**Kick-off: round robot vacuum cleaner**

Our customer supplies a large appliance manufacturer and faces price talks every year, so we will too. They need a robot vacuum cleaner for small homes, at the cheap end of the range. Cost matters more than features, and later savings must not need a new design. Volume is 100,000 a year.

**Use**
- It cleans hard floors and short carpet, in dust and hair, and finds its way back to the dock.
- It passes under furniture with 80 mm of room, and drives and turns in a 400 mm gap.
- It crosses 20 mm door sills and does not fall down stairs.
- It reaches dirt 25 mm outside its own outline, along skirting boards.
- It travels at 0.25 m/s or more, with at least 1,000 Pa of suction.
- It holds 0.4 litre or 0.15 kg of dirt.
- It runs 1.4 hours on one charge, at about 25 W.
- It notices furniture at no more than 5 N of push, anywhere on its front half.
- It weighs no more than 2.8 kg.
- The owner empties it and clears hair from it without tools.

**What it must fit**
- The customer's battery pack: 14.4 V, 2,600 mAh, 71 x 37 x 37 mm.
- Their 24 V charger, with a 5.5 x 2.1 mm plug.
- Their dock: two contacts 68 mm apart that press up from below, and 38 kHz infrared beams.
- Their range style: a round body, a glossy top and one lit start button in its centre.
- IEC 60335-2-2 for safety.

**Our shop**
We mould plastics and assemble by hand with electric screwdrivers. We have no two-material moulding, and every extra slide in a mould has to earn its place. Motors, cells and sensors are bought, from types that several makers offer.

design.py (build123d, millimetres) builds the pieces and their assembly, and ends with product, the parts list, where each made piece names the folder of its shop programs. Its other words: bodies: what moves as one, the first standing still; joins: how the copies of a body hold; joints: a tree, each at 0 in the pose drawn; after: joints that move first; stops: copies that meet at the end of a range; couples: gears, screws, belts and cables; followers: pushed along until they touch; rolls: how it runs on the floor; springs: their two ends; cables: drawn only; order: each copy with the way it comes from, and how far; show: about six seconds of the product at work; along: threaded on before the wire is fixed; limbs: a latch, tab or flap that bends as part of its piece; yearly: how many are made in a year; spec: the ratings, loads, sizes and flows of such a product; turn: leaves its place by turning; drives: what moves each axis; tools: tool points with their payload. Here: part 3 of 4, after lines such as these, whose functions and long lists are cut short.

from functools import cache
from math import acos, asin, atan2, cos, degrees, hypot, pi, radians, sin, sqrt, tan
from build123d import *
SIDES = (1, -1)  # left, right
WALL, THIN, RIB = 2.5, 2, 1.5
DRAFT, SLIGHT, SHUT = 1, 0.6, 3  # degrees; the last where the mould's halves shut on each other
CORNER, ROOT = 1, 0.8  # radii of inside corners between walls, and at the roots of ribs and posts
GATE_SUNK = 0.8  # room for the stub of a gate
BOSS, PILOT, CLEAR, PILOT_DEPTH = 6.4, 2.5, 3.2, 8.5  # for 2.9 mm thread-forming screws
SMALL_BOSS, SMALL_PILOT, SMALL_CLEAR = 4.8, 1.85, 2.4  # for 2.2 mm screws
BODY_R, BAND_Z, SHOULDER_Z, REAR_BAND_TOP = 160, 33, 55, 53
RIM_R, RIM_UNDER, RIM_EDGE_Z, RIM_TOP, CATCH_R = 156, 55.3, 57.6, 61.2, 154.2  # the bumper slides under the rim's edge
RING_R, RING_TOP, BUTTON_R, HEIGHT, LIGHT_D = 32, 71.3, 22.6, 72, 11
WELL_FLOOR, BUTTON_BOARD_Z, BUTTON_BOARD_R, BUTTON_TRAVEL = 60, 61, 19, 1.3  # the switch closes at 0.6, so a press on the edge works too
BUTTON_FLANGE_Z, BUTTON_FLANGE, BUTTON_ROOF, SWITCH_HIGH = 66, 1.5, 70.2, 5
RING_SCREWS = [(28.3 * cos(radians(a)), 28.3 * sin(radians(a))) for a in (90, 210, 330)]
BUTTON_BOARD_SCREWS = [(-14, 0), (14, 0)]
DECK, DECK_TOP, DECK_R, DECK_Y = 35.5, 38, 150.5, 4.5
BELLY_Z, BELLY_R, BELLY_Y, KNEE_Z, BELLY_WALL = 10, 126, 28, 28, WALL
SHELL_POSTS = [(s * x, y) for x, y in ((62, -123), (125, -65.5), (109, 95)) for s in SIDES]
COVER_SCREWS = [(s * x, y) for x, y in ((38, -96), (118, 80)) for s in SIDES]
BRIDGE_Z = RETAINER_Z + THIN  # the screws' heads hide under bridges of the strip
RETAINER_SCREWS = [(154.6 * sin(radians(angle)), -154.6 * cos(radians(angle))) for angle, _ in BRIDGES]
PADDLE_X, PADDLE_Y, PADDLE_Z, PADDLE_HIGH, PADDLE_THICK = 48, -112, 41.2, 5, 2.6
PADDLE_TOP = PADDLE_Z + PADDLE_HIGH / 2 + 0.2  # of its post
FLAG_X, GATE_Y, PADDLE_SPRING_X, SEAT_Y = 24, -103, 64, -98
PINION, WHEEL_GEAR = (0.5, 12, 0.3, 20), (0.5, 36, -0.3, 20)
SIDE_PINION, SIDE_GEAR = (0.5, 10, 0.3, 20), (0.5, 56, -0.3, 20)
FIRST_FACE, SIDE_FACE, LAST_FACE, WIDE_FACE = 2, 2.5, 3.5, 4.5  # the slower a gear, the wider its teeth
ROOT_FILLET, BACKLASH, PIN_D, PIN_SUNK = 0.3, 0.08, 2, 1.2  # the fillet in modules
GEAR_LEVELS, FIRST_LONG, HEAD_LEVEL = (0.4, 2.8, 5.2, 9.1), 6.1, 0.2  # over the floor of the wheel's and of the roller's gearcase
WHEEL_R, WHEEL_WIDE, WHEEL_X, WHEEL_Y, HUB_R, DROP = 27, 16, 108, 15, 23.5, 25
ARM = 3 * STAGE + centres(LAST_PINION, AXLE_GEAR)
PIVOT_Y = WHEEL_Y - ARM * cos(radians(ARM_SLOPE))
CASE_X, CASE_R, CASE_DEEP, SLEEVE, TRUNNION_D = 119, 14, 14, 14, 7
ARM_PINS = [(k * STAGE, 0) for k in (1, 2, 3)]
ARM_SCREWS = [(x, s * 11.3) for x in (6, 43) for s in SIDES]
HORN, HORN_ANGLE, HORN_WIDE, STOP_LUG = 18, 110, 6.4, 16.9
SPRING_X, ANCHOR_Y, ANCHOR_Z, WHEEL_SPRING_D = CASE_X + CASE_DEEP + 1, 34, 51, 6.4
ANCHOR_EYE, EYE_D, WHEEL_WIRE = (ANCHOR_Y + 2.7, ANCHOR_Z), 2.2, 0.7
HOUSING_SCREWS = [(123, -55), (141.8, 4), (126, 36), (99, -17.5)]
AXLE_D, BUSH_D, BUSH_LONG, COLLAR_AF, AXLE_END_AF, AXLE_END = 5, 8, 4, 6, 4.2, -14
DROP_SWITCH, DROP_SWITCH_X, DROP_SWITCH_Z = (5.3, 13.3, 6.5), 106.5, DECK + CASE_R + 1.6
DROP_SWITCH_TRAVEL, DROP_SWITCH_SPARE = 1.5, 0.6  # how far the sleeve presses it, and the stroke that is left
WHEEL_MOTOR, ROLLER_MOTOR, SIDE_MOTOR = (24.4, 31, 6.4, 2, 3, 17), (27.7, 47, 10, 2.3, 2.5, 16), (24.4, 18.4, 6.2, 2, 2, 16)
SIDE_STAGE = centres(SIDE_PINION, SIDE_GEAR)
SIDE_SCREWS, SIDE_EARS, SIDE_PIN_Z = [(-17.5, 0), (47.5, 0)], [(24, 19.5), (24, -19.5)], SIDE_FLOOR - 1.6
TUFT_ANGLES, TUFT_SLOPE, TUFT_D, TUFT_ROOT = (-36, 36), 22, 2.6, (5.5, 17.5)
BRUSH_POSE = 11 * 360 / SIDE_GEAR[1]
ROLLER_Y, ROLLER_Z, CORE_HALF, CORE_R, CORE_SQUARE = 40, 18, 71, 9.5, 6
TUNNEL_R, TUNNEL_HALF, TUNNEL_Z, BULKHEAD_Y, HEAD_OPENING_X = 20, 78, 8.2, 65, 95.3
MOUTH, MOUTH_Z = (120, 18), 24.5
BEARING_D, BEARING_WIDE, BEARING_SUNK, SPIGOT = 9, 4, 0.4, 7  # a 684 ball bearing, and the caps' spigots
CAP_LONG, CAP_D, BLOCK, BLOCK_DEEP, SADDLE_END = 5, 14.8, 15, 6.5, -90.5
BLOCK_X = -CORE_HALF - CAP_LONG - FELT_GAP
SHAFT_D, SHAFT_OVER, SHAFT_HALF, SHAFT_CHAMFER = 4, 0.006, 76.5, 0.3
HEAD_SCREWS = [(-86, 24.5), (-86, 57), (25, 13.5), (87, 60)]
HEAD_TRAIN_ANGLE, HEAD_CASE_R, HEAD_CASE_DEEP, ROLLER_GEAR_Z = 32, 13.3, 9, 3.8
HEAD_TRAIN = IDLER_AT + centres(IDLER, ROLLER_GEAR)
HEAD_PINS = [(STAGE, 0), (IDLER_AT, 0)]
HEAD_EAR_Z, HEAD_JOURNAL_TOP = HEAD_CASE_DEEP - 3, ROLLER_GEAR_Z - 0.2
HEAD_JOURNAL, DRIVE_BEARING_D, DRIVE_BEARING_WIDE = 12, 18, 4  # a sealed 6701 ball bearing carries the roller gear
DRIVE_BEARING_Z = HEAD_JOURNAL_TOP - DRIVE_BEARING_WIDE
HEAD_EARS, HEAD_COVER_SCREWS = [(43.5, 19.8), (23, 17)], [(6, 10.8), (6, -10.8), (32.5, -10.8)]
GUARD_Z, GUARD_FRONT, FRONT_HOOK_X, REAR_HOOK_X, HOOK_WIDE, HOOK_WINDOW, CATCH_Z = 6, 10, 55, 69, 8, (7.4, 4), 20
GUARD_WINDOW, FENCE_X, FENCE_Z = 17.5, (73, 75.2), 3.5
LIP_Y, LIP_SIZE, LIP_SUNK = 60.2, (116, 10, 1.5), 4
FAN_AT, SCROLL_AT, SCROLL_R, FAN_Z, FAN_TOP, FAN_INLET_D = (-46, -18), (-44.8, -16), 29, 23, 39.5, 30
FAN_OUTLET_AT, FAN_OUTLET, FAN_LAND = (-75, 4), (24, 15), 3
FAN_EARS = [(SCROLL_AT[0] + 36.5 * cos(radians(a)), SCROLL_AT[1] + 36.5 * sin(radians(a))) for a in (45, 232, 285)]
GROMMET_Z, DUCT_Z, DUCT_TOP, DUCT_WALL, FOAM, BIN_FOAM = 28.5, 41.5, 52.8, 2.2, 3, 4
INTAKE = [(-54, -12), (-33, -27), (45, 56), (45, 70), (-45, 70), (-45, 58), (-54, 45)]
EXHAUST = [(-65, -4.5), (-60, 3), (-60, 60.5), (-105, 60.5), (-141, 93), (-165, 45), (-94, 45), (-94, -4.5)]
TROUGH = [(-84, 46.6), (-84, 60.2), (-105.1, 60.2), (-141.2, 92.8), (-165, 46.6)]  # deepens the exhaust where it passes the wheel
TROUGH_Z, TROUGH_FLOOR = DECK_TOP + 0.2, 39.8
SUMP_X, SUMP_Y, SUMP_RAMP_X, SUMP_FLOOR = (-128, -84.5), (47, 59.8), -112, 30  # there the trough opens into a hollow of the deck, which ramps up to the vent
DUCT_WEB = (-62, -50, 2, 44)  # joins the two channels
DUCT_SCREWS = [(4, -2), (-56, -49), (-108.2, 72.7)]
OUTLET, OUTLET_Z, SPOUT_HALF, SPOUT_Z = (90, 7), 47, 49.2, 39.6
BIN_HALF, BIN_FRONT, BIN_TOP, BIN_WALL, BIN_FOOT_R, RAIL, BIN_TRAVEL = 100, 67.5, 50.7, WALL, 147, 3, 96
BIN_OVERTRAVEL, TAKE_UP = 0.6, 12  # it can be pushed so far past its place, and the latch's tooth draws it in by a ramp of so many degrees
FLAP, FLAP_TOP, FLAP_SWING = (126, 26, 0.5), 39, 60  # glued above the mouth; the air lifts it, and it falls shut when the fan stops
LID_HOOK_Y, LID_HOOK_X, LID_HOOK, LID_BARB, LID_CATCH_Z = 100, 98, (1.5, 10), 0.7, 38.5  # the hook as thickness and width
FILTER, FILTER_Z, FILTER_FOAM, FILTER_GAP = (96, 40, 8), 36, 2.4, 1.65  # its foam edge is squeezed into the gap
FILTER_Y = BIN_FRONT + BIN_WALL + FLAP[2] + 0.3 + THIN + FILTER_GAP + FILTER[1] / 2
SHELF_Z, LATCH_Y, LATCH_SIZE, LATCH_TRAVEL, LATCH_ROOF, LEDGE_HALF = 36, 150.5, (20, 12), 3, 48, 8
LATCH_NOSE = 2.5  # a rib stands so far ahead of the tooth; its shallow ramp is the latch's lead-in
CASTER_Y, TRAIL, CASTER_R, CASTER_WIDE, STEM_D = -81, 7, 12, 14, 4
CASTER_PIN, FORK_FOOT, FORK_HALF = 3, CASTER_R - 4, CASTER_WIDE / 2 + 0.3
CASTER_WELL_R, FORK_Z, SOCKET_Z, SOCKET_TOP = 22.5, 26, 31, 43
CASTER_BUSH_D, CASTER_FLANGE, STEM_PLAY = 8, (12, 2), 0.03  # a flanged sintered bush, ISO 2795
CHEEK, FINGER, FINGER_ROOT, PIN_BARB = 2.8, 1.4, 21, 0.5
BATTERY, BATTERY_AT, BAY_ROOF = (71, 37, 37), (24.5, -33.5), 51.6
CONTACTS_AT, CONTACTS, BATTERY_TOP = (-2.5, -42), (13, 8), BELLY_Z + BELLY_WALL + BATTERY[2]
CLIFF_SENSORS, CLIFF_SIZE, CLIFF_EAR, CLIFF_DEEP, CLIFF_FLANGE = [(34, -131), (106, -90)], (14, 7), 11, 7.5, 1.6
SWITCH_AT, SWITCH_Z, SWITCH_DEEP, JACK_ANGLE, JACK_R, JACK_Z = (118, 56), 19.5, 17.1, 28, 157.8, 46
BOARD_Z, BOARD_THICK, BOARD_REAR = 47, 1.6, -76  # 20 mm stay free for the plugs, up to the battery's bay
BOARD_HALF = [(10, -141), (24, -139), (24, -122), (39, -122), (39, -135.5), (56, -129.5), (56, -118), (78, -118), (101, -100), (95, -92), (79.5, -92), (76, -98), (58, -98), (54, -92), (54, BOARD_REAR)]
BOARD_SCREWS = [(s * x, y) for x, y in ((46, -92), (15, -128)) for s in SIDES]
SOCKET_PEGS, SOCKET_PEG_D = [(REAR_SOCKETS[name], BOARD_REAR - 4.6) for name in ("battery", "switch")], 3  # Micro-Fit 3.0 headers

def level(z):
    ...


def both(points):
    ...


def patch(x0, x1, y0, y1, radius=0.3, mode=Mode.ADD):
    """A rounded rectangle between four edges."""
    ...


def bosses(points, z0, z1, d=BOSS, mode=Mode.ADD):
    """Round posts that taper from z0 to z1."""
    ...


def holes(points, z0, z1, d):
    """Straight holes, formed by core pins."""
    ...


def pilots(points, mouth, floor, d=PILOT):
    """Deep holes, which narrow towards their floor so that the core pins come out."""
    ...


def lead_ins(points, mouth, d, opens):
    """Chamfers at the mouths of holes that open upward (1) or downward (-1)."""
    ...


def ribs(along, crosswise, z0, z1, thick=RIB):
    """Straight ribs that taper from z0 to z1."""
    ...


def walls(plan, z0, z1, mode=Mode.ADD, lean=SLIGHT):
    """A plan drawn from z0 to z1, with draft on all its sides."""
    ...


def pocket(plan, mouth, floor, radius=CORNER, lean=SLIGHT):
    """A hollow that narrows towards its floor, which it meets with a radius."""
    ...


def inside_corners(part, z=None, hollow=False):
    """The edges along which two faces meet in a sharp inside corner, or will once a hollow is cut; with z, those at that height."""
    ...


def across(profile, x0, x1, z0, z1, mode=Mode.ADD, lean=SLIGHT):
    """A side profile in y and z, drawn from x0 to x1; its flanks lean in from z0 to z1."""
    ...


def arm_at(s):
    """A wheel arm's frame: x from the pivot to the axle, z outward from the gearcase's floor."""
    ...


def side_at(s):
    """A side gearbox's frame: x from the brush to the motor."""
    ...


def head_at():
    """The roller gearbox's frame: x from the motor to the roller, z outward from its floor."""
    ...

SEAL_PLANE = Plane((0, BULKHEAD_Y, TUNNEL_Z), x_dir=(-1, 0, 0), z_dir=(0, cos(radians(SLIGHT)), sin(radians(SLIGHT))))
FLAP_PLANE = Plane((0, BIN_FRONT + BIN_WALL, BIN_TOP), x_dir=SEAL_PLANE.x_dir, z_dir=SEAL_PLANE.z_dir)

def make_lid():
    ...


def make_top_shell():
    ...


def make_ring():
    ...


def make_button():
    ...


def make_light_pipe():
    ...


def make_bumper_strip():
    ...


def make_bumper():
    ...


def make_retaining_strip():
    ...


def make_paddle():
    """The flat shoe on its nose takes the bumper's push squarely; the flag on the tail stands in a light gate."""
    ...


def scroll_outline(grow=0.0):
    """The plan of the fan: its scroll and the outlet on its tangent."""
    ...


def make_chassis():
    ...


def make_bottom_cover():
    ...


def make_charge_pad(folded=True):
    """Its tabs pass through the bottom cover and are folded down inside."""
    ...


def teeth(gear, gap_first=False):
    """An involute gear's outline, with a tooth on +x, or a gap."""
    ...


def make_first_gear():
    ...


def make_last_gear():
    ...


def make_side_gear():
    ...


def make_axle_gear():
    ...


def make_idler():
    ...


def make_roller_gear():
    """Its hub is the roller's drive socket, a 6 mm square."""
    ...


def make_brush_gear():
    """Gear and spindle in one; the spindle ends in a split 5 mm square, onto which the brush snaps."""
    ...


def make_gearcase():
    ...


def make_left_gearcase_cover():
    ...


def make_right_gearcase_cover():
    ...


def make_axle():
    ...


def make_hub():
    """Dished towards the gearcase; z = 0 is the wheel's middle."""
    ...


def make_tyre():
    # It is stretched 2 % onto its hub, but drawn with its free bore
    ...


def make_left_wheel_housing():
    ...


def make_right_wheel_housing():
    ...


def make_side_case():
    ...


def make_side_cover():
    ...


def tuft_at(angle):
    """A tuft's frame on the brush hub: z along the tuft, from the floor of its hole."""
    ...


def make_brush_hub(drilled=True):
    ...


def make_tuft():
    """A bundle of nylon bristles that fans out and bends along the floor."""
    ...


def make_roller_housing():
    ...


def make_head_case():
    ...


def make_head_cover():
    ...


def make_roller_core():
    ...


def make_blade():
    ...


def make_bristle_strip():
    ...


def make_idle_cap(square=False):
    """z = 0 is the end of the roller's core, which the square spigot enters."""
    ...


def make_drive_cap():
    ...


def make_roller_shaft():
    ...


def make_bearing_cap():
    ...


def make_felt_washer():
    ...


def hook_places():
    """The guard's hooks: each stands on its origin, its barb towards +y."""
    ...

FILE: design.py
def make_guard():
    top, sill = GUARD_Z + THIN, MOUTH_Z - MOUTH[1] / 2
    window = (ROLLER_Y - GUARD_WINDOW, ROLLER_Y + GUARD_WINDOW)
    with BuildPart() as guard:
        with BuildSketch(level(GUARD_Z)):
            patch(SADDLE_END - THIN, TUNNEL_HALF + 1.6, GUARD_FRONT, BULKHEAD_Y + 0.5, 2)
            patch(-CORE_HALF - 1.5, CORE_HALF + 1.5, *window, 1, mode=Mode.SUBTRACT)
            with Locations(*HEAD_SCREWS[:3]):
                Circle(3, mode=Mode.SUBTRACT)
            for x, y in hook_places():
                patch(x - HOOK_WIDE / 2, x + HOOK_WIDE / 2, y - 0.15, y + 1.8, mode=Mode.SUBTRACT)
        extrude(amount=THIN)
        with BuildSketch(mode=Mode.PRIVATE) as ramp:  # the dirt flies up this ramp into the bin
            Polygon((window[1], top), (BULKHEAD_Y - THIN - 0.4, top), (BULKHEAD_Y - THIN - 0.5, sill), (BULKHEAD_Y - THIN - 2.4, sill), align=None)
        across(ramp.sketch_local, -MOUTH[0] / 2, MOUTH[0] / 2, top, sill)
        with BuildSketch(mode=Mode.PRIVATE) as fence:  # ramped fences beside the window make the air come in along the floor from ahead
            Polygon((GUARD_FRONT + 1, GUARD_Z), (window[0], FENCE_Z), (window[1], FENCE_Z), (BULKHEAD_Y - 0.5, GUARD_Z), align=None)
        for s in SIDES:
            across(fence.sketch_local, *sorted(s * x for x in FENCE_X), GUARD_Z, 0)
        for x, y in hook_places():
            with BuildSketch(mode=Mode.PRIVATE) as hook:  # both flanks of the barb are ramps, so that a firm pull takes the guard off
                Polygon((y - 1.8, top), (y - 0.15, top), (y, CATCH_Z - 0.2), (y + 1, CATCH_Z + 0.8),
                        (y + 0.95, CATCH_Z + 1.3), (y - 0.3, CATCH_Z + 3.6), (y - 1.4, CATCH_Z + 3.6), align=None)
            across(hook.sketch_local, x - HOOK_WIDE / 2 + 0.4, x + HOOK_WIDE / 2 - 0.4, top, HEIGHT, lean=SHUT)
        with BuildSketch(level(top)):  # guides behind the tunnel's front wall keep the hooks in their windows
            for s in SIDES:
                patch(s * (CORE_HALF + 1), s * (TUNNEL_HALF - 0.3), ROLLER_Y - TUNNEL_R - 0.05, ROLLER_Y - TUNNEL_R + THIN, ROOT)
        extrude(amount=ROLLER_Z - top, taper=SLIGHT)
        with BuildSketch(level(top)):  # a pad under the bearing cap, and the rib that locks it
            patch(BLOCK_X - 6, BLOCK_X - 1, ROLLER_Y - 4, ROLLER_Y + 4)
        extrude(amount=ROLLER_Z - BLOCK / 2 - 0.05 - top)
        with BuildSketch(level(top)):
            patch(BLOCK_X - BLOCK_DEEP - 1.9, BLOCK_X - BLOCK_DEEP - 0.1, ROLLER_Y - 4.5, ROLLER_Y + 4.5)
        extrude(amount=8, taper=SLIGHT)
        with BuildSketch(level(GUARD_Z)):
            with Locations((0, LIP_Y)):
                RectangleRounded(LIP_SIZE[0] + 0.3, LIP_SIZE[2] + 0.05, 0.2)
        extrude(amount=LIP_SUNK, taper=SLIGHT, mode=Mode.SUBTRACT)
    return guard.part


def make_floor_lip():
    with BuildPart() as lip:
        with BuildSketch():
            RectangleRounded(*LIP_SIZE[:2], 0.6)
        extrude(amount=LIP_SIZE[2])
    return lip.part


# ---- Air duct and bin


def channels(grow=0.0):
    """The plan of the intake channel, from the bin to the fan, and of the exhaust channel, from the fan to the vent."""
    with BuildSketch() as plan:
        for points in (INTAKE, EXHAUST):
            Polygon(*points, align=None)
        with Locations(FAN_AT):
            Circle(FAN_INLET_D / 2 + 1.5)
        fillet(plan.vertices().filter_by(lambda v: abs(v.Y - FAN_AT[1]) > 0.01), 3)
        if grow:
            offset(amount=grow)
    return plan.sketch


def duct_outline(radius):
    with BuildSketch() as plan:
        add(channels(DUCT_WALL))
        Circle(radius, mode=Mode.INTERSECT)
        patch(-MOUTH[0] / 2 + 5, MOUTH[0] / 2, BULKHEAD_Y - 0.35, BODY_R, mode=Mode.SUBTRACT)
    return plan.sketch


def trough(grow=0.0):
    with BuildSketch() as plan:
        Polygon(*TROUGH, align=None)
        fillet(plan.vertices(), 3)
        if grow:
            offset(amount=grow)
    return plan.sketch


def make_duct():
    end = BODY_R - WALL - 0.3
    with BuildPart() as duct:
        extrude(duct_outline(end).moved(Pos(0, 0, DUCT_Z)), DUCT_TOP - DUCT_Z, taper=SLIGHT)
        with BuildSketch(level(DUCT_Z)):
            add(trough(1.9))
            Circle(end, mode=Mode.INTERSECT)
        extrude(amount=TROUGH_Z - DUCT_Z, taper=SLIGHT)
        with BuildSketch(level(DUCT_Z)):
            patch(*DUCT_WEB)
            for (x, y), toward in zip(DUCT_SCREWS, ((-5, 5), (3, 16), (-4, -4.5))):
                SlotCenterPoint((x + toward[0] / 2, y + toward[1] / 2), (x, y), 8)
        extrude(amount=THIN)
        pocket(channels(), DUCT_TOP, DUCT_Z + THIN)
        pocket(trough(), DUCT_Z + THIN + CORNER, TROUGH_FLOOR)
        with BuildSketch(level(TROUGH_Z)):
            patch(*SUMP_X, *SUMP_Y, 2.5)
        extrude(amount=TROUGH_FLOOR + CORNER - TROUGH_Z, mode=Mode.SUBTRACT)
        with BuildSketch(level(DUCT_Z)):
            with Locations(FAN_AT):
                Circle(FAN_INLET_D / 2)
            with Locations(FAN_OUTLET_AT):
                RectangleRounded(*FAN_OUTLET, 2)
        extrude(amount=THIN + CORNER, mode=Mode.SUBTRACT)
        holes(DUCT_SCREWS, DUCT_Z, DUCT_Z + THIN, CLEAR)
    return duct.part


def make_duct_cover():
    with BuildPart() as cover:
        with BuildSketch(level(DUCT_TOP)):
            add(duct_outline(CATCH_R - 0.4))
            patch(*DUCT_WEB)
        extrude(amount=DUCT_WALL)
        with BuildSketch(level(DUCT_TOP)):  # a lip at the mouth, and tongues that locate the cover
            patch(-OUTLET[0] / 2 + 0.2, OUTLET[0] / 2 - 0.2, BULKHEAD_Y - 2.2, BULKHEAD_Y - 0.45)
            patch(-53.8, -52.6, 5, 40)
            patch(-61.4, -60.2, 5, 55)
            patch(-140, -112, 45.2, 46.4)
        extrude(amount=OUTLET_Z + OUTLET[1] / 2 - DUCT_TOP)
    return cover.part


def frame_seal(window):
    with BuildPart() as seal:
        with BuildSketch():
            RectangleRounded(window[0] + 2 * FOAM + 0.4, window[1] + 2 * FOAM + 0.4, 3)
            RectangleRounded(*window, 2, mode=Mode.SUBTRACT)
        extrude(amount=BIN_FOAM)
    return seal.part


def make_inlet_seal():
    return frame_seal(MOUTH)


def make_outlet_seal():
    return frame_seal(OUTLET)


def make_fan_seal():
    with BuildPart() as seal:
        with BuildSketch():
            for grow, mode in ((3.5, Mode.ADD), (0, Mode.SUBTRACT)):
                with Locations(FAN_AT):
                    Circle(FAN_INLET_D / 2 + grow, mode=mode)
                with Locations(FAN_OUTLET_AT):
                    RectangleRounded(FAN_OUTLET[0] + 2 * grow, FAN_OUTLET[1] + 2 * grow, 2 + grow, mode=mode)
                if grow:
                    Polygon(FAN_AT, (FAN_AT[0], FAN_AT[1] + 16), FAN_OUTLET_AT, (FAN_AT[0] - 16, FAN_AT[1]), align=None)
        extrude(amount=FOAM)
    return seal.part


def make_battery_pad():
    with BuildPart() as pad:
        with BuildSketch():
            RectangleRounded(36, 26, 3)
        extrude(amount=FOAM)
    return pad.part


def bin_form(skin=0.0):
    """The bin's outer form, or what lies that far inside it."""
    with BuildPart() as form:
        with BuildSketch(Plane.XZ):
            Polygon((0, BELLY_Z + skin), (BIN_FOOT_R - 0.6 * skin, BELLY_Z + skin), (BODY_R - 0.2 - skin, BAND_Z + 0.3 * skin), (BODY_R - skin, BIN_TOP), (0, BIN_TOP), align=None)
        revolve(axis=Axis.Z)
        with BuildSketch(level(BIN_TOP)):
            patch(skin - BIN_HALF, BIN_HALF - skin, BIN_FRONT + skin, 2 * BODY_R, 4 - skin)
        extrude(amount=BELLY_Z - BIN_TOP - 1, taper=SLIGHT, mode=Mode.INTERSECT)
        with BuildSketch(level(BELLY_Z - 1)):  # finger grip under the latch
            patch(-13 - skin, 13 + skin, 140 - skin, 2 * BODY_R, 2 + skin)
        extrude(amount=SHELF_Z - BIN_WALL - BELLY_Z + 1 + skin, taper=DRAFT, mode=Mode.SUBTRACT)
        if skin:
            fillet(inside_corners(form.part, hollow=True).filter_by_position(Axis.Z, BELLY_Z, BIN_TOP - 1), CORNER)
        for top, floor_x, half in ((LID_CATCH_Z, LID_HOOK_X - 1.6, LID_HOOK[1] / 2 + 0.6), (BIN_TOP, LID_HOOK_X - 0.1, LID_HOOK[1] / 2 + 0.3)):
            with BuildSketch(level(BIN_TOP if skin else top)):  # flutes for the lid's hooks, with a step for each barb
                for s in SIDES:
                    patch(s * (floor_x - 0.8 * skin), s * BODY_R, LID_HOOK_Y - half - 0.8 * skin, LID_HOOK_Y + half + 0.8 * skin, 0.3 + skin / 2)
            extrude(amount=BELLY_Z - BIN_TOP, taper=-SLIGHT, mode=Mode.SUBTRACT)
    return form.part


def bin_notches():
    """The notches in the bin's rim: one for the latch's ledge, one for the lid's spout."""
    with BuildPart() as notches:
        with BuildSketch(level(SHELF_Z)):
            patch(-LEDGE_HALF - 0.2, LEDGE_HALF + 0.2, LATCH_Y, BODY_R + 2)
        extrude(amount=BIN_TOP - SHELF_Z, taper=-SHUT)
        with BuildSketch(level(BIN_TOP)):
            patch(-SPOUT_HALF - 0.15, SPOUT_HALF + 0.15, BIN_FRONT - 3, BIN_FRONT + 5, 1)
        extrude(amount=SPOUT_Z - 0.15 - BIN_TOP, taper=SHUT)
    return notches.part


def make_bin():
    half, deep = LATCH_SIZE[0] / 2 + 0.2, LATCH_SIZE[1] / 2 + 0.2
    with BuildPart() as tub:
        add(bin_form())
        with BuildSketch(level(BIN_TOP)):  # rails
            patch(-BIN_HALF - RAIL, BIN_HALF + RAIL, BIN_FRONT + 5, BODY_R, 2)
            Circle(BODY_R - 0.1, mode=Mode.INTERSECT)
            for s in SIDES:
                patch(s * (LID_HOOK_X - 0.1), s * (BIN_HALF + 0.6), LID_HOOK_Y - LID_HOOK[1] / 2 - 0.3, LID_HOOK_Y + LID_HOOK[1] / 2 + 0.3, mode=Mode.SUBTRACT)
        extrude(amount=-THIN)
        add(bin_form(BIN_WALL), mode=Mode.SUBTRACT)
        with BuildSketch(level(SHELF_Z)):  # the latch's guide
            patch(-half - 1.8, half + 1.8, LATCH_Y - deep - BIN_WALL, BODY_R - 1.5, 0.5)
        extrude(amount=BIN_TOP - SHELF_Z, taper=SLIGHT)
        with BuildSketch(level(SHELF_Z)):
            patch(-half, half, LATCH_Y - deep, LATCH_Y + deep)
            patch(-2.5, 2.5, LATCH_Y - deep - GATE_SUNK, LATCH_Y, 0.5)  # the stub of the latch's gate runs in this groove
        extrude(amount=BIN_TOP - SHELF_Z, taper=-SLIGHT, mode=Mode.SUBTRACT)
        holes([(0, LATCH_Y)], SHELF_Z - 3, SHELF_Z, SMALL_BOSS + 0.25)
        with BuildSketch(Plane.XZ.offset(1 - BIN_FRONT)):
            with Locations((0, MOUTH_Z)):
                RectangleRounded(*MOUTH, 3)
        extrude(amount=-5, mode=Mode.SUBTRACT)
        add(bin_notches(), mode=Mode.SUBTRACT)
    return tub.part


def make_inlet_flap():
    with BuildPart() as flap:
        with BuildSketch():
            RectangleRounded(*FLAP[:2], 3)
        extrude(amount=FLAP[2])
    return flap.part


def barb_windows():
    """The room of the blades that form the barbs of the bin lid's hooks."""
    with BuildPart() as windows:
        with BuildSketch(level(REAR_BAND_TOP)):
            with Locations(*both([(LID_HOOK_X, LID_HOOK_Y)])):
                Rectangle(4, LID_HOOK[1] + 0.4)
        extrude(amount=LID_CATCH_Z - 0.15 - REAR_BAND_TOP, taper=SHUT)
        with BuildSketch(level(LID_CATCH_Z - 0.15)):
            patch(-LID_HOOK_X - 0.1, LID_HOOK_X + 0.1, 0, BODY_R)
        extrude(amount=HEIGHT - LID_CATCH_Z, taper=-SLIGHT, mode=Mode.INTERSECT)
    return windows.part

def make_bin_lid():
    half, deep = [size / 2 + FILTER_GAP for size in FILTER[:2]]
    front, rear = FILTER_Y - deep, FILTER_Y + deep
    with BuildPart() as lid:
        with BuildSketch(level(BIN_TOP)):
            patch(-BIN_HALF, BIN_HALF, BIN_FRONT, 2 * BODY_R, 4)
            Circle(BODY_R - 0.2, mode=Mode.INTERSECT)
            patch(-6.5, 6.5, LATCH_Y, CATCH_R + 0.4, mode=Mode.SUBTRACT)  # the latch's tooth bears on this slot's front edge and holds the bin on its gaskets
            patch(-WALL / 2 - 0.5, WALL / 2 + 0.5, LATCH_Y - LATCH_NOSE - 0.5, CATCH_R, mode=Mode.SUBTRACT)  # room for the latch's nose
        extrude(amount=REAR_BAND_TOP - 0.2 - BIN_TOP)
        with BuildSketch(mode=Mode.PRIVATE) as room:  # the clean-air room, which the filter shuts from below
            patch(-half - THIN, half + THIN, front - THIN + 0.1, rear + THIN, 2)
            patch(0.1 - half, half - 0.1, front + 0.1, rear - 0.1, 2.5, mode=Mode.SUBTRACT)
        walls(room.sketch, BIN_TOP, FILTER_Z)
        fillet(inside_corners(lid.part), ROOT)
        with BuildSketch(level(BIN_TOP)):  # a spigot that enters the bin
            for inset, mode in ((BIN_WALL + 0.15, Mode.ADD), (BIN_WALL + 1.55, Mode.SUBTRACT)):
                with BuildSketch(mode=mode):
                    patch(inset - BIN_HALF, BIN_HALF - inset, BIN_FRONT + inset, 2 * BODY_R, 2)
                    Circle(BODY_R - inset, mode=Mode.INTERSECT)
            patch(-half - 4, half + 4, 0, rear, mode=Mode.SUBTRACT)
            patch(-13, 13, rear, 2 * BODY_R, mode=Mode.SUBTRACT)
            patch(-BODY_R, BODY_R, LID_HOOK_Y - LID_HOOK[1] / 2 - 3.2, LID_HOOK_Y + LID_HOOK[1] / 2 + 3.2, mode=Mode.SUBTRACT)
        extrude(amount=-3)
        with BuildSketch(Plane.XZ.offset(-LID_HOOK_Y - LID_HOOK[1] / 2 - 1)):  # two hooks hold it on the bin; a fingernail under their tips lifts them
            inner, outer, tip = LID_HOOK_X - LID_BARB - 0.1, LID_HOOK_X + LID_HOOK[0], LID_CATCH_Z - 4
            for s in SIDES:
                Polygon(*[(s * x, z) for x, z in ((inner, BIN_TOP), (inner, LID_CATCH_Z - 0.7), (outer - 1.1, tip), (outer - 0.2, tip), (outer, BIN_TOP))][::s], align=None)
        hooks = extrude(amount=LID_HOOK[1] + 2, mode=Mode.PRIVATE)
        with BuildSketch(level(BIN_TOP)):
            patch(-BODY_R, BODY_R, LID_HOOK_Y - LID_HOOK[1] / 2, LID_HOOK_Y + LID_HOOK[1] / 2, 1)
        add(hooks & extrude(amount=tip - BIN_TOP, taper=SHUT, mode=Mode.PRIVATE))
        add(barb_windows(), mode=Mode.SUBTRACT)
        with BuildPart():  # its spout passes the bin's wall and meets the seal, so that no dirt gets round the filter
            with BuildSketch(level(BIN_TOP)):
                patch(-BIN_HALF, BIN_HALF, BIN_FRONT, front - 1)
            extrude(amount=SPOUT_Z - BIN_TOP, taper=SLIGHT)
            with BuildSketch(level(BIN_TOP)):
                patch(-SPOUT_HALF, SPOUT_HALF, 0, BODY_R, 1)
            extrude(amount=SPOUT_Z - BIN_TOP, taper=SHUT, mode=Mode.INTERSECT)
        with BuildSketch(Plane.XZ.offset(-front - 1)):
            with Locations((0, BIN_TOP)):
                Rectangle(OUTLET[0], BIN_TOP - FILTER_Z - FILTER[2], align=(Align.CENTER, Align.MAX))
        extrude(amount=front + 2 - BIN_FRONT, mode=Mode.SUBTRACT)
        ribs([(x, front + 2, rear + 0.5) for x in (-30, 0, 30)], [], BIN_TOP, FILTER_Z + FILTER[2])  # the filter stops on these
    return lid.part


def make_latch():
    foot, top = SHELF_Z + LATCH_TRAVEL, BIN_TOP - 0.4
    with BuildPart() as latch:
        with BuildSketch(level(foot)):
            RectangleRounded(*LATCH_SIZE, 0.8)
        extrude(amount=top - foot, taper=SLIGHT)
        with BuildSketch(level(foot)):  # the thumb's ledge
            patch(-LEDGE_HALF, LEDGE_HALF, 0, BODY_R - 0.5 - LATCH_Y, 1.5)
        extrude(amount=WALL)
        with BuildSketch(level(foot)):
            RectangleRounded(LATCH_SIZE[0] - 3.4, LATCH_SIZE[1] - 3.4, 0.5)
        extrude(amount=LATCH_ROOF - foot, taper=SLIGHT, mode=Mode.SUBTRACT)
        with BuildSketch(mode=Mode.PRIVATE) as tooth:
            catch = CATCH_R - 0.2 - LATCH_Y
            crest = catch - (SHOULDER_Z - REAR_BAND_TOP) * tan(radians(TAKE_UP))
            Polygon((0, top), (catch + 0.03, top), (catch, REAR_BAND_TOP), (crest, SHOULDER_Z), (crest - 0.7, SHOULDER_Z), (0.1, REAR_BAND_TOP - 0.5), align=None)
        across(tooth.sketch_local, -6, 6, top, HEIGHT)
        with BuildSketch(mode=Mode.PRIVATE) as nose:
            Polygon((-LATCH_NOSE, top), (crest - 0.7, top), (crest - 0.7, SHOULDER_Z), (0.1 - LATCH_NOSE, REAR_BAND_TOP - 0.5), align=None)
        across(nose.sketch_local, -WALL / 2, WALL / 2, top, HEIGHT)
        bosses([(0, 0)], LATCH_ROOF, SHELF_Z - BIN_WALL, SMALL_BOSS + 0.1)
        pilots([(0, 0)], SHELF_Z - BIN_WALL, LATCH_ROOF - 1, SMALL_PILOT)
    return latch.part


# ---- Caster


def fork_form():
    with BuildPart() as form:
        with BuildSketch(level(FORK_FOOT)):
            patch(-FORK_HALF - CHEEK, FORK_HALF + CHEEK, TRAIL - CASTER_R - 3.3, TRAIL + 7, 2)
        extrude(amount=FORK_Z + WALL - FORK_FOOT, taper=SLIGHT)
        with BuildSketch(level(FORK_FOOT)):  # its open back leans more
            patch(-CASTER_WELL_R, CASTER_WELL_R, -CASTER_WELL_R, TRAIL + 6.9, 2)
        extrude(amount=FORK_Z + WALL - FORK_FOOT, taper=SHUT, mode=Mode.INTERSECT)
    return form.part


def fork_room():
    with BuildPart() as room:
        with BuildSketch(level(FORK_FOOT)):
            patch(-FORK_HALF, FORK_HALF, TRAIL - CASTER_R - 1, TRAIL + 20, 1)
        extrude(amount=FORK_Z - FORK_FOOT, taper=SLIGHT)
    return room.part


def make_caster_fork():
    """The roller's pin snaps into it from below, past a finger in each cheek, and a hand pulls both out for cleaning."""
    seat, outer = CASTER_PIN / 2 + 0.02, FORK_HALF + CHEEK
    barb_z = CASTER_R - sqrt(seat**2 - (seat - PIN_BARB) ** 2)
    with BuildPart() as fork:
        add(fork_form())
        with BuildSketch(level(FORK_FOOT)):  # stops for the pin's ends
            patch(-outer - 1.3, outer + 1.3, TRAIL - 0.2, TRAIL + 4)
        extrude(amount=CASTER_R + seat + 1.5 - FORK_FOOT, taper=SLIGHT)
        add(fork_room(), mode=Mode.SUBTRACT)
        bosses([(0, 0)], FORK_Z + WALL, SOCKET_Z, 9)
        holes([(0, 0)], FORK_Z, SOCKET_Z, 2 * STEM_R - 0.06)
        lead_ins([(0, 0)], FORK_Z, 2 * STEM_R - 0.06, -1)
        with BuildSketch(Plane.YZ):
            with Locations((TRAIL, 0)):
                with Locations((0, CASTER_R)):
                    Circle(seat)
                Polygon((-seat - 0.3, FORK_FOOT), (seat + 0.3, FORK_FOOT), (seat, CASTER_R), (PIN_BARB - seat, barb_z), align=None)
                patch(-seat, 1.1 - seat, CASTER_R - 0.3, FINGER_ROOT)
                patch(-seat - FINGER - 1.2, -seat - FINGER, FORK_FOOT - 1, FINGER_ROOT)
        extrude(amount=outer, both=True, mode=Mode.SUBTRACT)
    return fork.part


def make_caster_roller():
    half = CASTER_WIDE / 2
    with BuildPart() as roller:
        with BuildSketch(Plane.XZ):
            with BuildLine():
                tread = ThreePointArc((CASTER_R - 1.5, half - 0.5), (CASTER_R, 0), (CASTER_R - 1.5, 0.5 - half))
                for s, end in zip(SIDES, (tread @ 0, tread @ 1)):
                    Polyline(end, *[(r, s * z) for r, z in ((CASTER_R - 3, half - 0.5), (CASTER_R - 3.1, 1.2), (3.6, 1.2), (3.5, half), (1.6, half))])
                Line((1.6, half), (1.6, -half))
            make_face()
        revolve(axis=Axis.Z)
    return roller.part


STEM_R = STEM_D / 2 - STEM_PLAY
STEM_PROFILE = [(0, FORK_Z - 1.2), (3, FORK_Z - 1.2), (3, FORK_Z), (STEM_R, FORK_Z), (STEM_R, SOCKET_TOP + 1.9),
                (STEM_R - 0.3, SOCKET_TOP + 2.2), (0, SOCKET_TOP + 2.2)]
STEM_GROOVE = (3.2, SOCKET_TOP + 0.1, SOCKET_TOP + 0.75)  # for a DIN 6799 E-clip


def make_caster_stem():
    with BuildPart() as stem:
        with BuildSketch(Plane.XZ):
            Polygon(*STEM_PROFILE, align=None)
        revolve(axis=Axis.Z)
        with BuildSketch(level(STEM_GROOVE[1])):
            Circle(STEM_D)
            Circle(STEM_GROOVE[0] / 2, mode=Mode.SUBTRACT)
        extrude(amount=STEM_GROOVE[2] - STEM_GROOVE[1], mode=Mode.SUBTRACT)
    return stem.part


# ---- Boards and springs

BOARD_OUTLINE = BOARD_HALF + [(-x, y) for x, y in BOARD_HALF[::-1]]


def make_main_board():
    with BuildPart() as board:
        with BuildSketch() as plan:
            Polygon(*BOARD_OUTLINE, align=None)
            fillet(plan.vertices(), 1.5)
        extrude(amount=BOARD_THICK)
        holes(BOARD_SCREWS, 0, BOARD_THICK, CLEAR)
        holes(SOCKET_PEGS, 0, BOARD_THICK, SOCKET_PEG_D)
    return board.part


def make_button_board():
    with BuildPart() as board:
        with BuildSketch():
            Circle(BUTTON_BOARD_R)
        extrude(amount=BOARD_THICK)
        holes(BUTTON_BOARD_SCREWS, 0, BOARD_THICK, SMALL_CLEAR)
    return board.part


def spring_ends(s):
    """A wheel spring's hooks hang in the horn's eye and in the anchor's."""
    eye, play = (arm_at(1) * Rot(0, 0, HORN_ANGLE) * Pos(HORN, 0)).position, (EYE_D - WHEEL_WIRE) / 2 - 0.3
    return Vector(s * SPRING_X, eye.Y + play, eye.Z), Vector(s * SPRING_X, ANCHOR_EYE[0] - play, ANCHOR_Z)


# Springs as wire, outside diameter, active coils, free and fitted length
WHEEL_SPRING = (WHEEL_WIRE, WHEEL_SPRING_D, 40, 40, round((spring_ends(1)[1] - spring_ends(1)[0]).length, 1))  # 4 N at the wheel: soft, so that traction does not lift the body
PADDLE_SPRING = (0.4, 5, 7, 18, SEAT_Y - PADDLE_Y - PADDLE_THICK / 2)
BUTTON_SPRING = (0.7, 16, 3, 12, round(BUTTON_ROOF - BUTTON_BOARD_Z - BOARD_THICK, 1))
LATCH_SPRING = (0.5, 7, 6, 17, LATCH_ROOF - SHELF_Z)


def make_spring(sizes):
    wire, outside, _, _, fitted = sizes
    with BuildPart() as spring:
        with BuildSketch():
            Circle(outside / 2)
            Circle(outside / 2 - wire, mode=Mode.SUBTRACT)
        extrude(amount=fitted)
    return spring.part


def make_wheel_spring():
    return make_spring(WHEEL_SPRING)


def make_paddle_spring():
    return make_spring(PADDLE_SPRING)


def make_button_spring():
    return make_spring(BUTTON_SPRING)


def make_latch_spring():
    return make_spring(LATCH_SPRING)


# ---- Bought parts


def turned(*profile):
    with BuildPart() as part:
        with BuildSketch(Plane.XZ):
            Polygon(*profile, align=None)
        revolve(axis=Axis.Z)
    return part.part


def make_tube(bore, outside, long):
    return turned((bore / 2, 0), (outside / 2, 0), (outside / 2, long), (bore / 2, long))


def make_caster_bush():
    bore, body, flange, step = STEM_D / 2, CASTER_BUSH_D / 2, CASTER_FLANGE[0] / 2, SOCKET_Z + CASTER_FLANGE[1]
    return turned((bore + 0.3, SOCKET_Z), (flange, SOCKET_Z), (flange, step), (body, step), (body, SOCKET_TOP), (bore, SOCKET_TOP), (bore, SOCKET_Z + 0.3))


def make_pin(d, long):
    return turned((0, 0), (0.4 * d, 0), (d / 2, d / 10), (d / 2, long - d / 10), (0.4 * d, long), (0, long))


@cache
def make_screw(d, long, head, high, pointed=False):
    tip, point = (d / 10, 0.8 * d) if pointed else (0.38 * d, 0.12 * d)
    with BuildPart() as screw:
        add(turned((0, -long), (tip, -long), (d / 2, point - long), (d / 2, 0), (head / 2, 0), (head / 2, high / 2), (0.3 * head, high), (0, high)))
        with BuildSketch(level(high)):
            for angle in (0, 90):
                Rectangle(head / 2, d / 5, rotation=angle)
        extrude(amount=-high / 2, mode=Mode.SUBTRACT)
    return screw.part


def make_motor(sizes, encoder=False):
    """The can with its magnets and brushes; its face lies on z = 0 and the shaft points to +z."""
    can, long, boss, shaft, screw, spacing = sizes
    with BuildPart() as motor:
        with BuildSketch():
            Circle(can / 2)
        extrude(amount=-long)
        fillet(motor.edges().group_by(Axis.Z)[-1], 0.8)
        with BuildSketch():
            Circle(boss / 2)
        extrude(amount=1.5)
        with BuildSketch(level(-long)):
            Circle(can / 2 - 0.5 if encoder else boss / 2)
        extrude(amount=-2.6 if encoder else -0.6)
        with BuildSketch(level(-long)):  # the lead's socket or terminals
            with Locations(Rot(0, 0, -90 if encoder else 0)):
                patch(-can / 2 + 0.8, -can / 2 + 5, -4, 4)
        extrude(amount=-6.5 if encoder else -0.6)
        holes([(0, 0)], 3 - long, -3, can - 8)
        holes([(0, 0)], -long - 3, 2, shaft + 0.04)
        holes([(0, s * spacing / 2) for s in SIDES], -2.8, 0, screw)
    return motor.part


def make_rotor(sizes, encoder=False):
    """Shaft and armature; an encoder's magnet disc sits on the tail."""
    can, long, _, shaft, _, _ = sizes
    tail = [(0, -long - 6), (6, -long - 6), (6, -long - 3.2), (shaft / 2, -long - 3.2)] if encoder else [(0, -long - 0.4), (shaft / 2, -long - 0.4)]
    return turned(*tail, (shaft / 2, 3.1 - long), (can / 2 - 4.5, 3.1 - long), (can / 2 - 4.5, -3.1), (shaft / 2, -3.1), (shaft / 2, 6), (0, 6))


def make_pinion(gear, bore, long):
    with BuildPart() as pinion:
        extrude(teeth(gear), long)
        holes([(0, 0)], 0, long, bore - 0.03)
    return pinion.part


def make_fan():
    with BuildPart() as fan:
        extrude(scroll_outline().moved(Pos(0, 0, FAN_Z)), FAN_TOP - FAN_Z)
        with BuildSketch(level(GROMMET_Z + 2.5)):
            for ear in FAN_EARS:
                SlotCenterPoint((Vector(ear) + Vector(SCROLL_AT)) / 2, ear, 10)
            with Locations(*FAN_EARS):
                Circle(3.4, mode=Mode.SUBTRACT)
        extrude(amount=THIN)
        bosses([FAN_AT], FAN_Z, FAN_Z - 8, 30)
        extrude(scroll_outline(-1.5).moved(Pos(0, 0, FAN_Z + 1.5)), FAN_TOP - FAN_Z - 3, mode=Mode.SUBTRACT)
        holes([FAN_AT], FAN_Z - 5, FAN_Z + 2, 22)
        holes([FAN_AT], FAN_Z - 7, FAN_Z, 3.04)
        holes([FAN_AT], FAN_TOP - 2, FAN_TOP, FAN_INLET_D)
        with BuildSketch(level(FAN_TOP)):
            with Locations(FAN_OUTLET_AT):
                RectangleRounded(*FAN_OUTLET, 2)
        extrude(amount=-2, mode=Mode.SUBTRACT)
    return fan.part


def make_impeller():
    low, top = FAN_Z + 2.5, FAN_TOP - 3
    with BuildPart() as impeller:
        add(turned((0, FAN_Z - 6.9), (1.5, FAN_Z - 6.9), (1.5, FAN_Z - 4.9), (10, FAN_Z - 4.9), (10, low), (24, low), (24, low + 1), (8, low + 1), (2, low + 5), (0, low + 5)))
        with BuildSketch(level(low + 1)):
            with PolarLocations(17.5, 9):
                Rectangle(14, 0.9, rotation=-40)
        extrude(amount=top - low - 1)
        with BuildSketch(level(top)):
            Circle(24)
            Circle(FAN_INLET_D / 2, mode=Mode.SUBTRACT)
        extrude(amount=0.8)
    return impeller.part


def make_grommet():
    bore, top = SMALL_BOSS / 2 - 0.05, DECK - GROMMET_Z
    return turned((bore, 0), (4.6, 0), (4.6, 2.5), (3.4, 2.5), (3.4, 4.5), (4.6, 4.5), (4.6, top), (bore, top))


def make_filter():
    wide, deep, high = FILTER
    with BuildPart() as cassette:
        with BuildSketch(Plane.XZ):
            pleats = [(wide / 2 * (k / 16 - 1) * 0.97, 0.5 + (high - 2.6) * (k % 2)) for k in range(33)]
            Polygon(*pleats, *[(x, z + 1.2) for x, z in pleats[::-1]], align=None)
        extrude(amount=deep / 2 - 1, both=True)
        with BuildSketch():
            RectangleRounded(wide, deep, 1)
            Rectangle(wide - 4, deep - 4, mode=Mode.SUBTRACT)
        extrude(amount=high)
    return cassette.part


def make_filter_edge():
    with BuildPart() as edge:
        with BuildSketch(level(0.5)):
            RectangleRounded(FILTER[0] + 2 * FILTER_FOAM, FILTER[1] + 2 * FILTER_FOAM, 1 + FILTER_FOAM)
            RectangleRounded(*FILTER[:2], 1, mode=Mode.SUBTRACT)
        extrude(amount=FILTER[2] - 1)
    return edge.part


def make_contacts():
    """Three sprung contacts in a block that snaps into the bay's roof from below; z = 0 is the roof's underside."""
    long, wide = [size / 2 for size in CONTACTS]
    with BuildPart() as block:
        with BuildSketch(Plane.XZ):
            half = [(long + 1, -1), (long + 1, 0), (long, 0), (long, THIN + 0.05), (long + 0.45, THIN + 0.05), (long - 0.2, THIN + 2)]
            Polygon(*half, *[(-x, z) for x, z in half[::-1]], align=None)
        extrude(amount=wide, both=True)
        with BuildSketch(level(THIN + 2)):  # the barbs stand on thin arms
            with GridLocations(2 * long - 2.6, 0, 2, 1):
                Rectangle(1, 2 * wide)
        extrude(amount=-THIN - 2, mode=Mode.SUBTRACT)
        with BuildSketch(level(-1)):
            with GridLocations(3.5, 0, 3, 1):
                Rectangle(2.5, 5)
        extrude(amount=BATTERY_TOP - BAY_ROOF + 1)
    return block.part


def make_buzzer():
    return turned((0, 0), (4.5, 0), (4.5, 5.5), (1, 5.5), (1, 4.5), (0, 4.5))


def make_battery():
    with BuildPart() as pack:
        with BuildSketch(Plane.YZ):
            RectangleRounded(BATTERY[1], BATTERY[2], 9)
        extrude(amount=BATTERY[0] / 2, both=True)
    return pack.part


def make_cliff_sensor():
    with BuildPart() as sensor:
        with BuildSketch():
            RectangleRounded(*CLIFF_SIZE, 0.5)
        extrude(amount=-CLIFF_DEEP)
        with BuildSketch(level(-CLIFF_DEEP)):  # emitter and receiver
            with GridLocations(7, 0, 2, 1):
                Circle(2.4)
        extrude(amount=-1.2, taper=25)
        with BuildSketch():
            patch(-CLIFF_SIZE[0] / 2 - 1.5, CLIFF_EAR + 3, -CLIFF_SIZE[1] / 2, CLIFF_SIZE[1] / 2, 2)
        extrude(amount=CLIFF_FLANGE)
        with BuildSketch(level(CLIFF_FLANGE)):
            Rectangle(7, 4.2)
        extrude(amount=3)
        holes([(CLIFF_EAR, 0)], 0, CLIFF_FLANGE, CLEAR)
    return sensor.part


def make_light_gate():
    with BuildPart() as gate:
        with BuildSketch(Plane.XZ):
            Polygon((-4.6, 0), (-4.6, -6), (-2.4, -6), (-2.4, -2), (2.4, -2), (2.4, -6), (4.6, -6), (4.6, 0), align=None)
        extrude(amount=2, both=True)
    return gate.part


def make_drop_switch():
    with BuildPart() as switch:
        Box(*DROP_SWITCH, align=(Align.CENTER, Align.CENTER, Align.MIN))
        holes([(0, 0)], 0, 3 + DROP_SWITCH_SPARE, 2.3)
    return switch.part


def make_drop_plunger():
    """Pressed in, as it is while the wheel stands on the floor."""
    tip = DECK + CASE_R - 0.1 - DROP_SWITCH_Z
    return turned((0, tip), (0.4, tip), (1.1, tip + 0.7), (1.1, 3), (0, 3))


def make_tact_switch():
    with BuildPart() as switch:
        Box(6, 6, SWITCH_HIGH - 1.5, align=(Align.CENTER, Align.CENTER, Align.MIN))
        holes([(0, 0)], 0.8, SWITCH_HIGH, 3.6)
    return switch.part


def make_tact_plunger():
    return turned((0, 0.8 + BUTTON_TRAVEL), (1.75, 0.8 + BUTTON_TRAVEL), (1.75, SWITCH_HIGH), (0, SWITCH_HIGH))


def make_master_switch():
    with BuildPart() as switch:
        for size, z0, z1 in (((21, 15), 0, 2), ((19, 12.7), 0, -11), ((7.8, 4.8), -11, -SWITCH_DEEP)):
            with BuildSketch(level(z0)):
                Rectangle(*size)
            extrude(amount=z1 - z0)
        with BuildSketch(Plane.XZ):
            Polygon((-8.3, 2), (8.3, 2), (8.3, 5.1), (-8.3, 3.1), align=None)
        extrude(amount=5, both=True)
    return switch.part


def make_jack():
    """A panel socket for a 5.5 x 2.1 mm barrel plug."""
    return turned((0, -13), (3.25, -13), (3.25, -8), (4, -8), (4, 0), (5, 0), (5, 2), (2.85, 2), (2.85, -7), (1, -7), (1, 1), (0, 1))


def make_jack_nut():
    with BuildPart() as nut:
        with BuildSketch():
            RegularPolygon(6.5, 6, major_radius=False)
            Circle(4, mode=Mode.SUBTRACT)
        extrude(amount=4)
    return nut.part


def make_e_clip():
    with BuildPart() as clip:
        with BuildSketch():
            Circle(3.5)
            Circle(1.6, mode=Mode.SUBTRACT)
            Polygon((0, -1.35), (4, -1.9), (4, 1.9), (0, 1.35), align=None, mode=Mode.SUBTRACT)
        extrude(amount=0.6)
    return clip.part


# ---- Assembly

FLIP = Rot(180, 0, 0)
ARMS, SIDE_UNITS, HEAD = [arm_at(s) for s in SIDES], [side_at(s) for s in SIDES], head_at()
WHEELS = [arm * Pos(ARM, 0, WHEEL_X - CASE_X) for arm in ARMS]
WHEEL_MOTORS = [arm_at(s) * Pos(0, 0, -THIN) * Rot(0, 0, 90 - 90 * s) for s in SIDES]
BRUSHES = [side_at(s) * Rot(0, 0, -s * BRUSH_POSE) for s in SIDES]
SIDE_MOTORS = [unit * Pos(2 * SIDE_STAGE, 0, DECK + THIN) * Rot(0, 180, 0) for unit in SIDE_UNITS]
ROLLER = HEAD * Pos(HEAD_TRAIN, 0, -TUNNEL_HALF - 2 * THIN)
IDLE_END = Plane((BLOCK_X, ROLLER_Y, ROLLER_Z), x_dir=(0, 1, 0), z_dir=(-1, 0, 0)).location
JACK = Rot(0, 0, JACK_ANGLE) * Pos(JACK_R, 0, JACK_Z) * Rot(0, 90, 0)
BUTTON_BOARD_TOP, BOARD_TOP = BUTTON_BOARD_Z + BOARD_THICK, BOARD_Z + BOARD_THICK
PADDLES, WASHER, LARGE_WASHER = both([(PADDLE_X, PADDLE_Y)]), 0.5, 0.8


def above(points, z):
    """Places of screws that are driven from above."""
    return [Pos(x, y, z) for x, y in points]


def below(points, z):
    return [place * FLIP for place in above(points, z)]


def face_screws(motor):
    return [(0, s * motor[5] / 2) for s in SIDES]


if __name__ == "__main__":
    screw, small_screw = make_screw(2.9, 9.5, 5.5, 2.4, True), make_screw(2.2, 6.5, 4.2, 1.8, True)
    m3, m25, m25_long, m2 = make_screw(3, 4, 5.6, 2.4), make_screw(2.5, 4, 5, 2.1), make_screw(2.5, 6, 5, 2.1), make_screw(2, 4, 4, 1.6)
    washer, bush, grommet, felt = make_tube(2.7, 6, WASHER), make_tube(AXLE_D, BUSH_D, BUSH_LONG), make_grommet(), make_felt_washer()
    gearcase, first_gear, last_gear, axle_gear = make_gearcase(), make_first_gear(), make_last_gear(), make_axle_gear()
    wheel_motor, wheel_rotor, wheel_pinion = make_motor(WHEEL_MOTOR, True), make_rotor(WHEEL_MOTOR, True), make_pinion(PINION, 2, 3)
    axle, hub, tyre, wheel_spring, drop_switch, drop_plunger = make_axle(), make_hub(), make_tyre(), make_wheel_spring(), make_drop_switch(), make_drop_plunger()
    arm_pin, head_pin, side_pin = make_pin(PIN_D, 18), make_pin(PIN_D, 12), make_pin(PIN_D, 10)
    side_case, side_cover, side_gear, brush_gear = make_side_case(), make_side_cover(), make_side_gear(), make_brush_gear()
    side_motor, side_rotor, side_pinion = make_motor(SIDE_MOTOR), make_rotor(SIDE_MOTOR), make_pinion(SIDE_PINION, 2, 3.4)
    brush_hub, tuft, blade, bristle_strip = make_brush_hub(), make_tuft(), make_blade(), make_bristle_strip()
    paddle, paddle_spring, gate, cliff_sensor, charge_pad = make_paddle(), make_paddle_spring(), make_light_gate(), make_cliff_sensor(), make_charge_pad()
    assembly = Compound(children=[
        Pos() * make_chassis(),  # Chassis-1
        Pos() * make_bottom_cover(),  # Bottom cover-1
        *[place * screw for place in below(COVER_SCREWS, DECK - BELLY_WALL)],  # Cover screw
        Pos() * make_top_shell(),  # Top shell-1
        *[place * screw for place in below(SHELL_POSTS, DECK)],  # Shell screw
        Pos() * make_lid(),  # Lid-1
        Pos() * make_ring(),  # Ring-1
        *[place * small_screw for place in below(RING_SCREWS, WELL_FLOOR - THIN)],  # Ring screw
        Pos() * make_button(),  # Button-1
        Pos() * make_light_pipe(),  # Light pipe-1
        Pos(0, 0, BUTTON_BOARD_TOP) * make_button_spring(),  # Button spring-1
        Pos(0, 0, BUTTON_BOARD_Z) * make_button_board(),  # Button board-1
        *[place * small_screw for place in above(BUTTON_BOARD_SCREWS, BUTTON_BOARD_TOP)],  # Button board screw
        Pos(0, 0, BUTTON_BOARD_TOP) * make_tact_switch(),  # Tact switch-1
        Pos(0, 0, BUTTON_BOARD_TOP) * make_tact_plunger(),  # Tact plunger-1
        Pos() * make_bumper(),  # Bumper-1
        Pos() * make_bumper_strip(),  # Bumper strip-1
        Pos() * make_retaining_strip(),  # Retaining strip-1
        *[place * small_screw for place in below(RETAINER_SCREWS, BRIDGE_Z)],  # Bumper screw
        *[Pos(s * PADDLE_X, PADDLE_Y, PADDLE_Z) * Rot(0, 90 - 90 * s, 0) * paddle for s in SIDES],  # Paddle
        *[Pos(s * PADDLE_SPRING_X, SEAT_Y, PADDLE_Z) * Rot(90, 0, 0) * paddle_spring for s in SIDES],  # Paddle spring
        *[place * washer for place in above(PADDLES, PADDLE_TOP)],  # Paddle washer
        *[place * small_screw for place in above(PADDLES, PADDLE_TOP + WASHER)],  # Paddle screw
        *[arm * gearcase for arm in ARMS],  # Gearcase
        ARMS[0] * make_left_gearcase_cover(),  # Left gearcase cover-1
        ARMS[1] * make_right_gearcase_cover(),  # Right gearcase cover-1
        *[arm * place * small_screw for arm in ARMS for place in above(ARM_SCREWS, CASE_DEEP + THIN)],  # Gearcase screw
        *[place * wheel_motor for place in WHEEL_MOTORS],  # Wheel motor
        *[arm * Pos(0, 0, -THIN) * wheel_rotor for arm in ARMS],  # Wheel rotor
        *[arm * place * m3 for arm in ARMS for place in above(face_screws(WHEEL_MOTOR), 0)],  # Wheel motor screw
        *[arm * Pos(0, 0, 0.2) * wheel_pinion for arm in ARMS],  # Wheel pinion
        *[arm * place * arm_pin for arm in ARMS for place in above(ARM_PINS, -PIN_SUNK)],  # Wheel gear pin
        *[arm * Pos(*ARM_PINS[k], GEAR_LEVELS[k]) * first_gear for k in (0, 1) for arm in ARMS],  # First gear
        *[arm * Pos(*ARM_PINS[2], GEAR_LEVELS[2]) * last_gear for arm in ARMS],  # Last gear
        *[arm * Pos(ARM, 0, GEAR_LEVELS[3]) * axle_gear for arm in ARMS],  # Axle gear
        *[arm * Pos(ARM, 0, z) * bush for z in (-THIN - BUSH_LONG, CASE_DEEP) for arm in ARMS],  # Bush
        *[arm * Pos(ARM, 0, 0) * axle for arm in ARMS],  # Axle
        *[place * hub for place in WHEELS],  # Hub
        *[place * tyre for place in WHEELS],  # Tyre
        *[arm * Pos(ARM, 0, AXLE_END - THIN) * FLIP * m25_long for arm in ARMS],  # Axle screw
        Pos() * make_left_wheel_housing(),  # Left wheel housing-1
        Pos() * make_right_wheel_housing(),  # Right wheel housing-1
        *[place * screw for place in below(both(HOUSING_SCREWS), DECK)],  # Housing screw
        *[Plane(start, x_dir=(1, 0, 0), z_dir=end - start).location * wheel_spring for start, end in map(spring_ends, SIDES)],  # Wheel spring
        *[Pos(s * DROP_SWITCH_X, PIVOT_Y, DROP_SWITCH_Z) * drop_switch for s in SIDES],  # Drop switch
        *[Pos(s * DROP_SWITCH_X, PIVOT_Y, DROP_SWITCH_Z) * drop_plunger for s in SIDES],  # Drop plunger
        *[unit * side_case for unit in SIDE_UNITS],  # Side case
        *[unit * side_cover for unit in SIDE_UNITS],  # Side cover
        *[unit * place * small_screw for unit in SIDE_UNITS for place in above(SIDE_SCREWS, DECK + THIN)],  # Side cover screw
        *[unit * place * screw for unit in SIDE_UNITS for place in below(SIDE_EARS, DECK - THIN)],  # Side case screw
        *[place * side_motor for place in SIDE_MOTORS],  # Side motor
        *[place * side_rotor for place in SIDE_MOTORS],  # Side rotor
        *[motor * place * m2 for motor in SIDE_MOTORS for place in above(face_screws(SIDE_MOTOR), THIN)],  # Side motor screw
        *[place * Pos(0, 0, THIN + 0.3) * side_pinion for place in SIDE_MOTORS],  # Side pinion
        *[unit * Pos(SIDE_STAGE, 0, SIDE_PIN_Z) * side_pin for unit in SIDE_UNITS],  # Side gear pin
        *[unit * Pos(SIDE_STAGE, 0, DECK - 0.5) * FLIP * side_gear for unit in SIDE_UNITS],  # Side gear
        *[place * brush_gear for place in BRUSHES],  # Brush gear
        *[place * brush_hub for place in BRUSHES],  # Brush hub
        *[place * tuft_at(angle) * tuft for place in BRUSHES for angle in TUFT_ANGLES],  # Tuft
        Pos() * make_roller_housing(),  # Roller housing-1
        *[place * screw for place in below(HEAD_SCREWS, TUNNEL_Z)],  # Head screw
        HEAD * make_head_case(),  # Head case-1
        HEAD * make_head_cover(),  # Head cover-1
        *[HEAD * place * screw for place in above(HEAD_EARS, HEAD_EAR_Z + THIN)],  # Head case screw
        *[HEAD * place * small_screw for place in above(HEAD_COVER_SCREWS, HEAD_CASE_DEEP + THIN)],  # Head cover screw
        HEAD * Pos(0, 0, -THIN) * make_motor(ROLLER_MOTOR),  # Roller motor-1
        HEAD * Pos(0, 0, -THIN) * make_rotor(ROLLER_MOTOR),  # Roller rotor-1
        *[HEAD * place * m25 for place in above(face_screws(ROLLER_MOTOR), 0)],  # Roller motor screw
        HEAD * Pos(0, 0, HEAD_LEVEL) * make_pinion(PINION, 2.3, LAST_FACE),  # Roller pinion-1
        *[HEAD * place * head_pin for place in above(HEAD_PINS, -PIN_SUNK)],  # Head gear pin
        HEAD * Pos(*HEAD_PINS[0], HEAD_LEVEL) * last_gear,  # Last gear-3
        HEAD * Pos(*HEAD_PINS[1], HEAD_CASE_DEEP - WIDE_FACE - 0.2) * make_idler(),  # Idler-1
        HEAD * Pos(HEAD_TRAIN, 0, 0) * make_roller_gear(),  # Roller gear-1
        HEAD * Pos(HEAD_TRAIN, 0, DRIVE_BEARING_Z) * make_tube(HEAD_JOURNAL, 14.96, DRIVE_BEARING_WIDE),  # Drive bearing inner ring-1
        HEAD * Pos(HEAD_TRAIN, 0, DRIVE_BEARING_Z) * make_tube(15, DRIVE_BEARING_D, DRIVE_BEARING_WIDE),  # Drive bearing outer ring-1
        ROLLER * make_roller_core(),  # Roller core-1
        *[ROLLER * Rot(0, 0, angle) * bristle_strip for angle in (0, 180)],  # Bristle strip
        *[ROLLER * Rot(0, 0, angle) * blade for angle in (90, 270)],  # Blade
        ROLLER * Pos(0, 0, CORE_HALF) * make_drive_cap(),  # Drive cap-1
        ROLLER * FLIP * Pos(0, 0, CORE_HALF) * make_idle_cap(),  # Idle cap-1
        *[ROLLER * turn * Pos(0, 0, CORE_HALF + CAP_LONG) * felt for turn in (Rot(), FLIP)],  # Felt washer
        ROLLER * Pos(0, 0, CORE_HALF - SHAFT_HALF) * make_roller_shaft(),  # Roller shaft-1
        IDLE_END * Pos(0, 0, BEARING_SUNK) * make_tube(SHAFT_D, 5.6, BEARING_WIDE),  # Bearing inner ring-1
        IDLE_END * Pos(0, 0, BEARING_SUNK) * make_tube(5.64, BEARING_D, BEARING_WIDE),  # Bearing outer ring-1

        IDLE_END * make_bearing_cap(),  # Bearing cap-1
        Pos() * make_guard(),  # Guard-1
        Pos(0, LIP_Y + LIP_SIZE[2] / 2, GUARD_Z + LIP_SUNK - LIP_SIZE[1] / 2) * Rot(90, 0, 0) * make_floor_lip(),  # Floor lip-1
        Pos() * make_fan(),  # Fan-1
        Pos(FAN_AT) * make_impeller(),  # Impeller-1
        *[place * grommet for place in above(FAN_EARS, GROMMET_Z)],  # Grommet
        *[place * make_tube(2.7, 8, LARGE_WASHER) for place in below(FAN_EARS, GROMMET_Z)],  # Fan washer
        *[place * small_screw for place in below(FAN_EARS, GROMMET_Z - LARGE_WASHER)],  # Fan screw
        Pos(0, 0, DUCT_Z - FOAM) * make_fan_seal(),  # Fan seal-1
        Pos() * make_duct(),  # Duct-1
        Pos() * make_duct_cover(),  # Duct cover-1
        *[place * screw for place in above(DUCT_SCREWS, DUCT_Z + THIN)],  # Duct screw
        SEAL_PLANE.location * Pos(0, MOUTH_Z - TUNNEL_Z) * make_inlet_seal(),  # Inlet seal-1
        SEAL_PLANE.location * Pos(0, OUTLET_Z - TUNNEL_Z) * make_outlet_seal(),  # Outlet seal-1
        Pos() * make_bin(),  # Bin-1
        FLAP_PLANE.location * Pos(0, FLAP_TOP - FLAP[1] / 2 - BIN_TOP) * make_inlet_flap(),  # Inlet flap-1
        Pos() * make_bin_lid(),  # Bin lid-1
        Pos(0, FILTER_Y, FILTER_Z) * make_filter(),  # Filter-1
        Pos(0, FILTER_Y, FILTER_Z) * make_filter_edge(),  # Filter edge-1
        Pos(0, LATCH_Y) * make_latch(),  # Latch-1
        Pos(0, LATCH_Y, SHELF_Z) * make_latch_spring(),  # Latch spring-1
        Pos(0, LATCH_Y, SHELF_Z - BIN_WALL) * FLIP * washer,  # Latch washer-1
        Pos(0, LATCH_Y, SHELF_Z - BIN_WALL - WASHER) * FLIP * small_screw,  # Latch screw-1
        Pos(0, CASTER_Y) * make_caster_bush(),  # Caster bush-1
        Pos(0, CASTER_Y) * make_caster_fork(),  # Caster fork-1
        Pos(0, CASTER_Y) * make_caster_stem(),  # Caster stem-1
        Pos(0, CASTER_Y, STEM_GROOVE[1] + 0.02) * make_e_clip(),  # Caster clip-1
        Pos(0, CASTER_Y + TRAIL, CASTER_R) * Rot(0, 90, 0) * make_caster_roller(),  # Caster roller-1
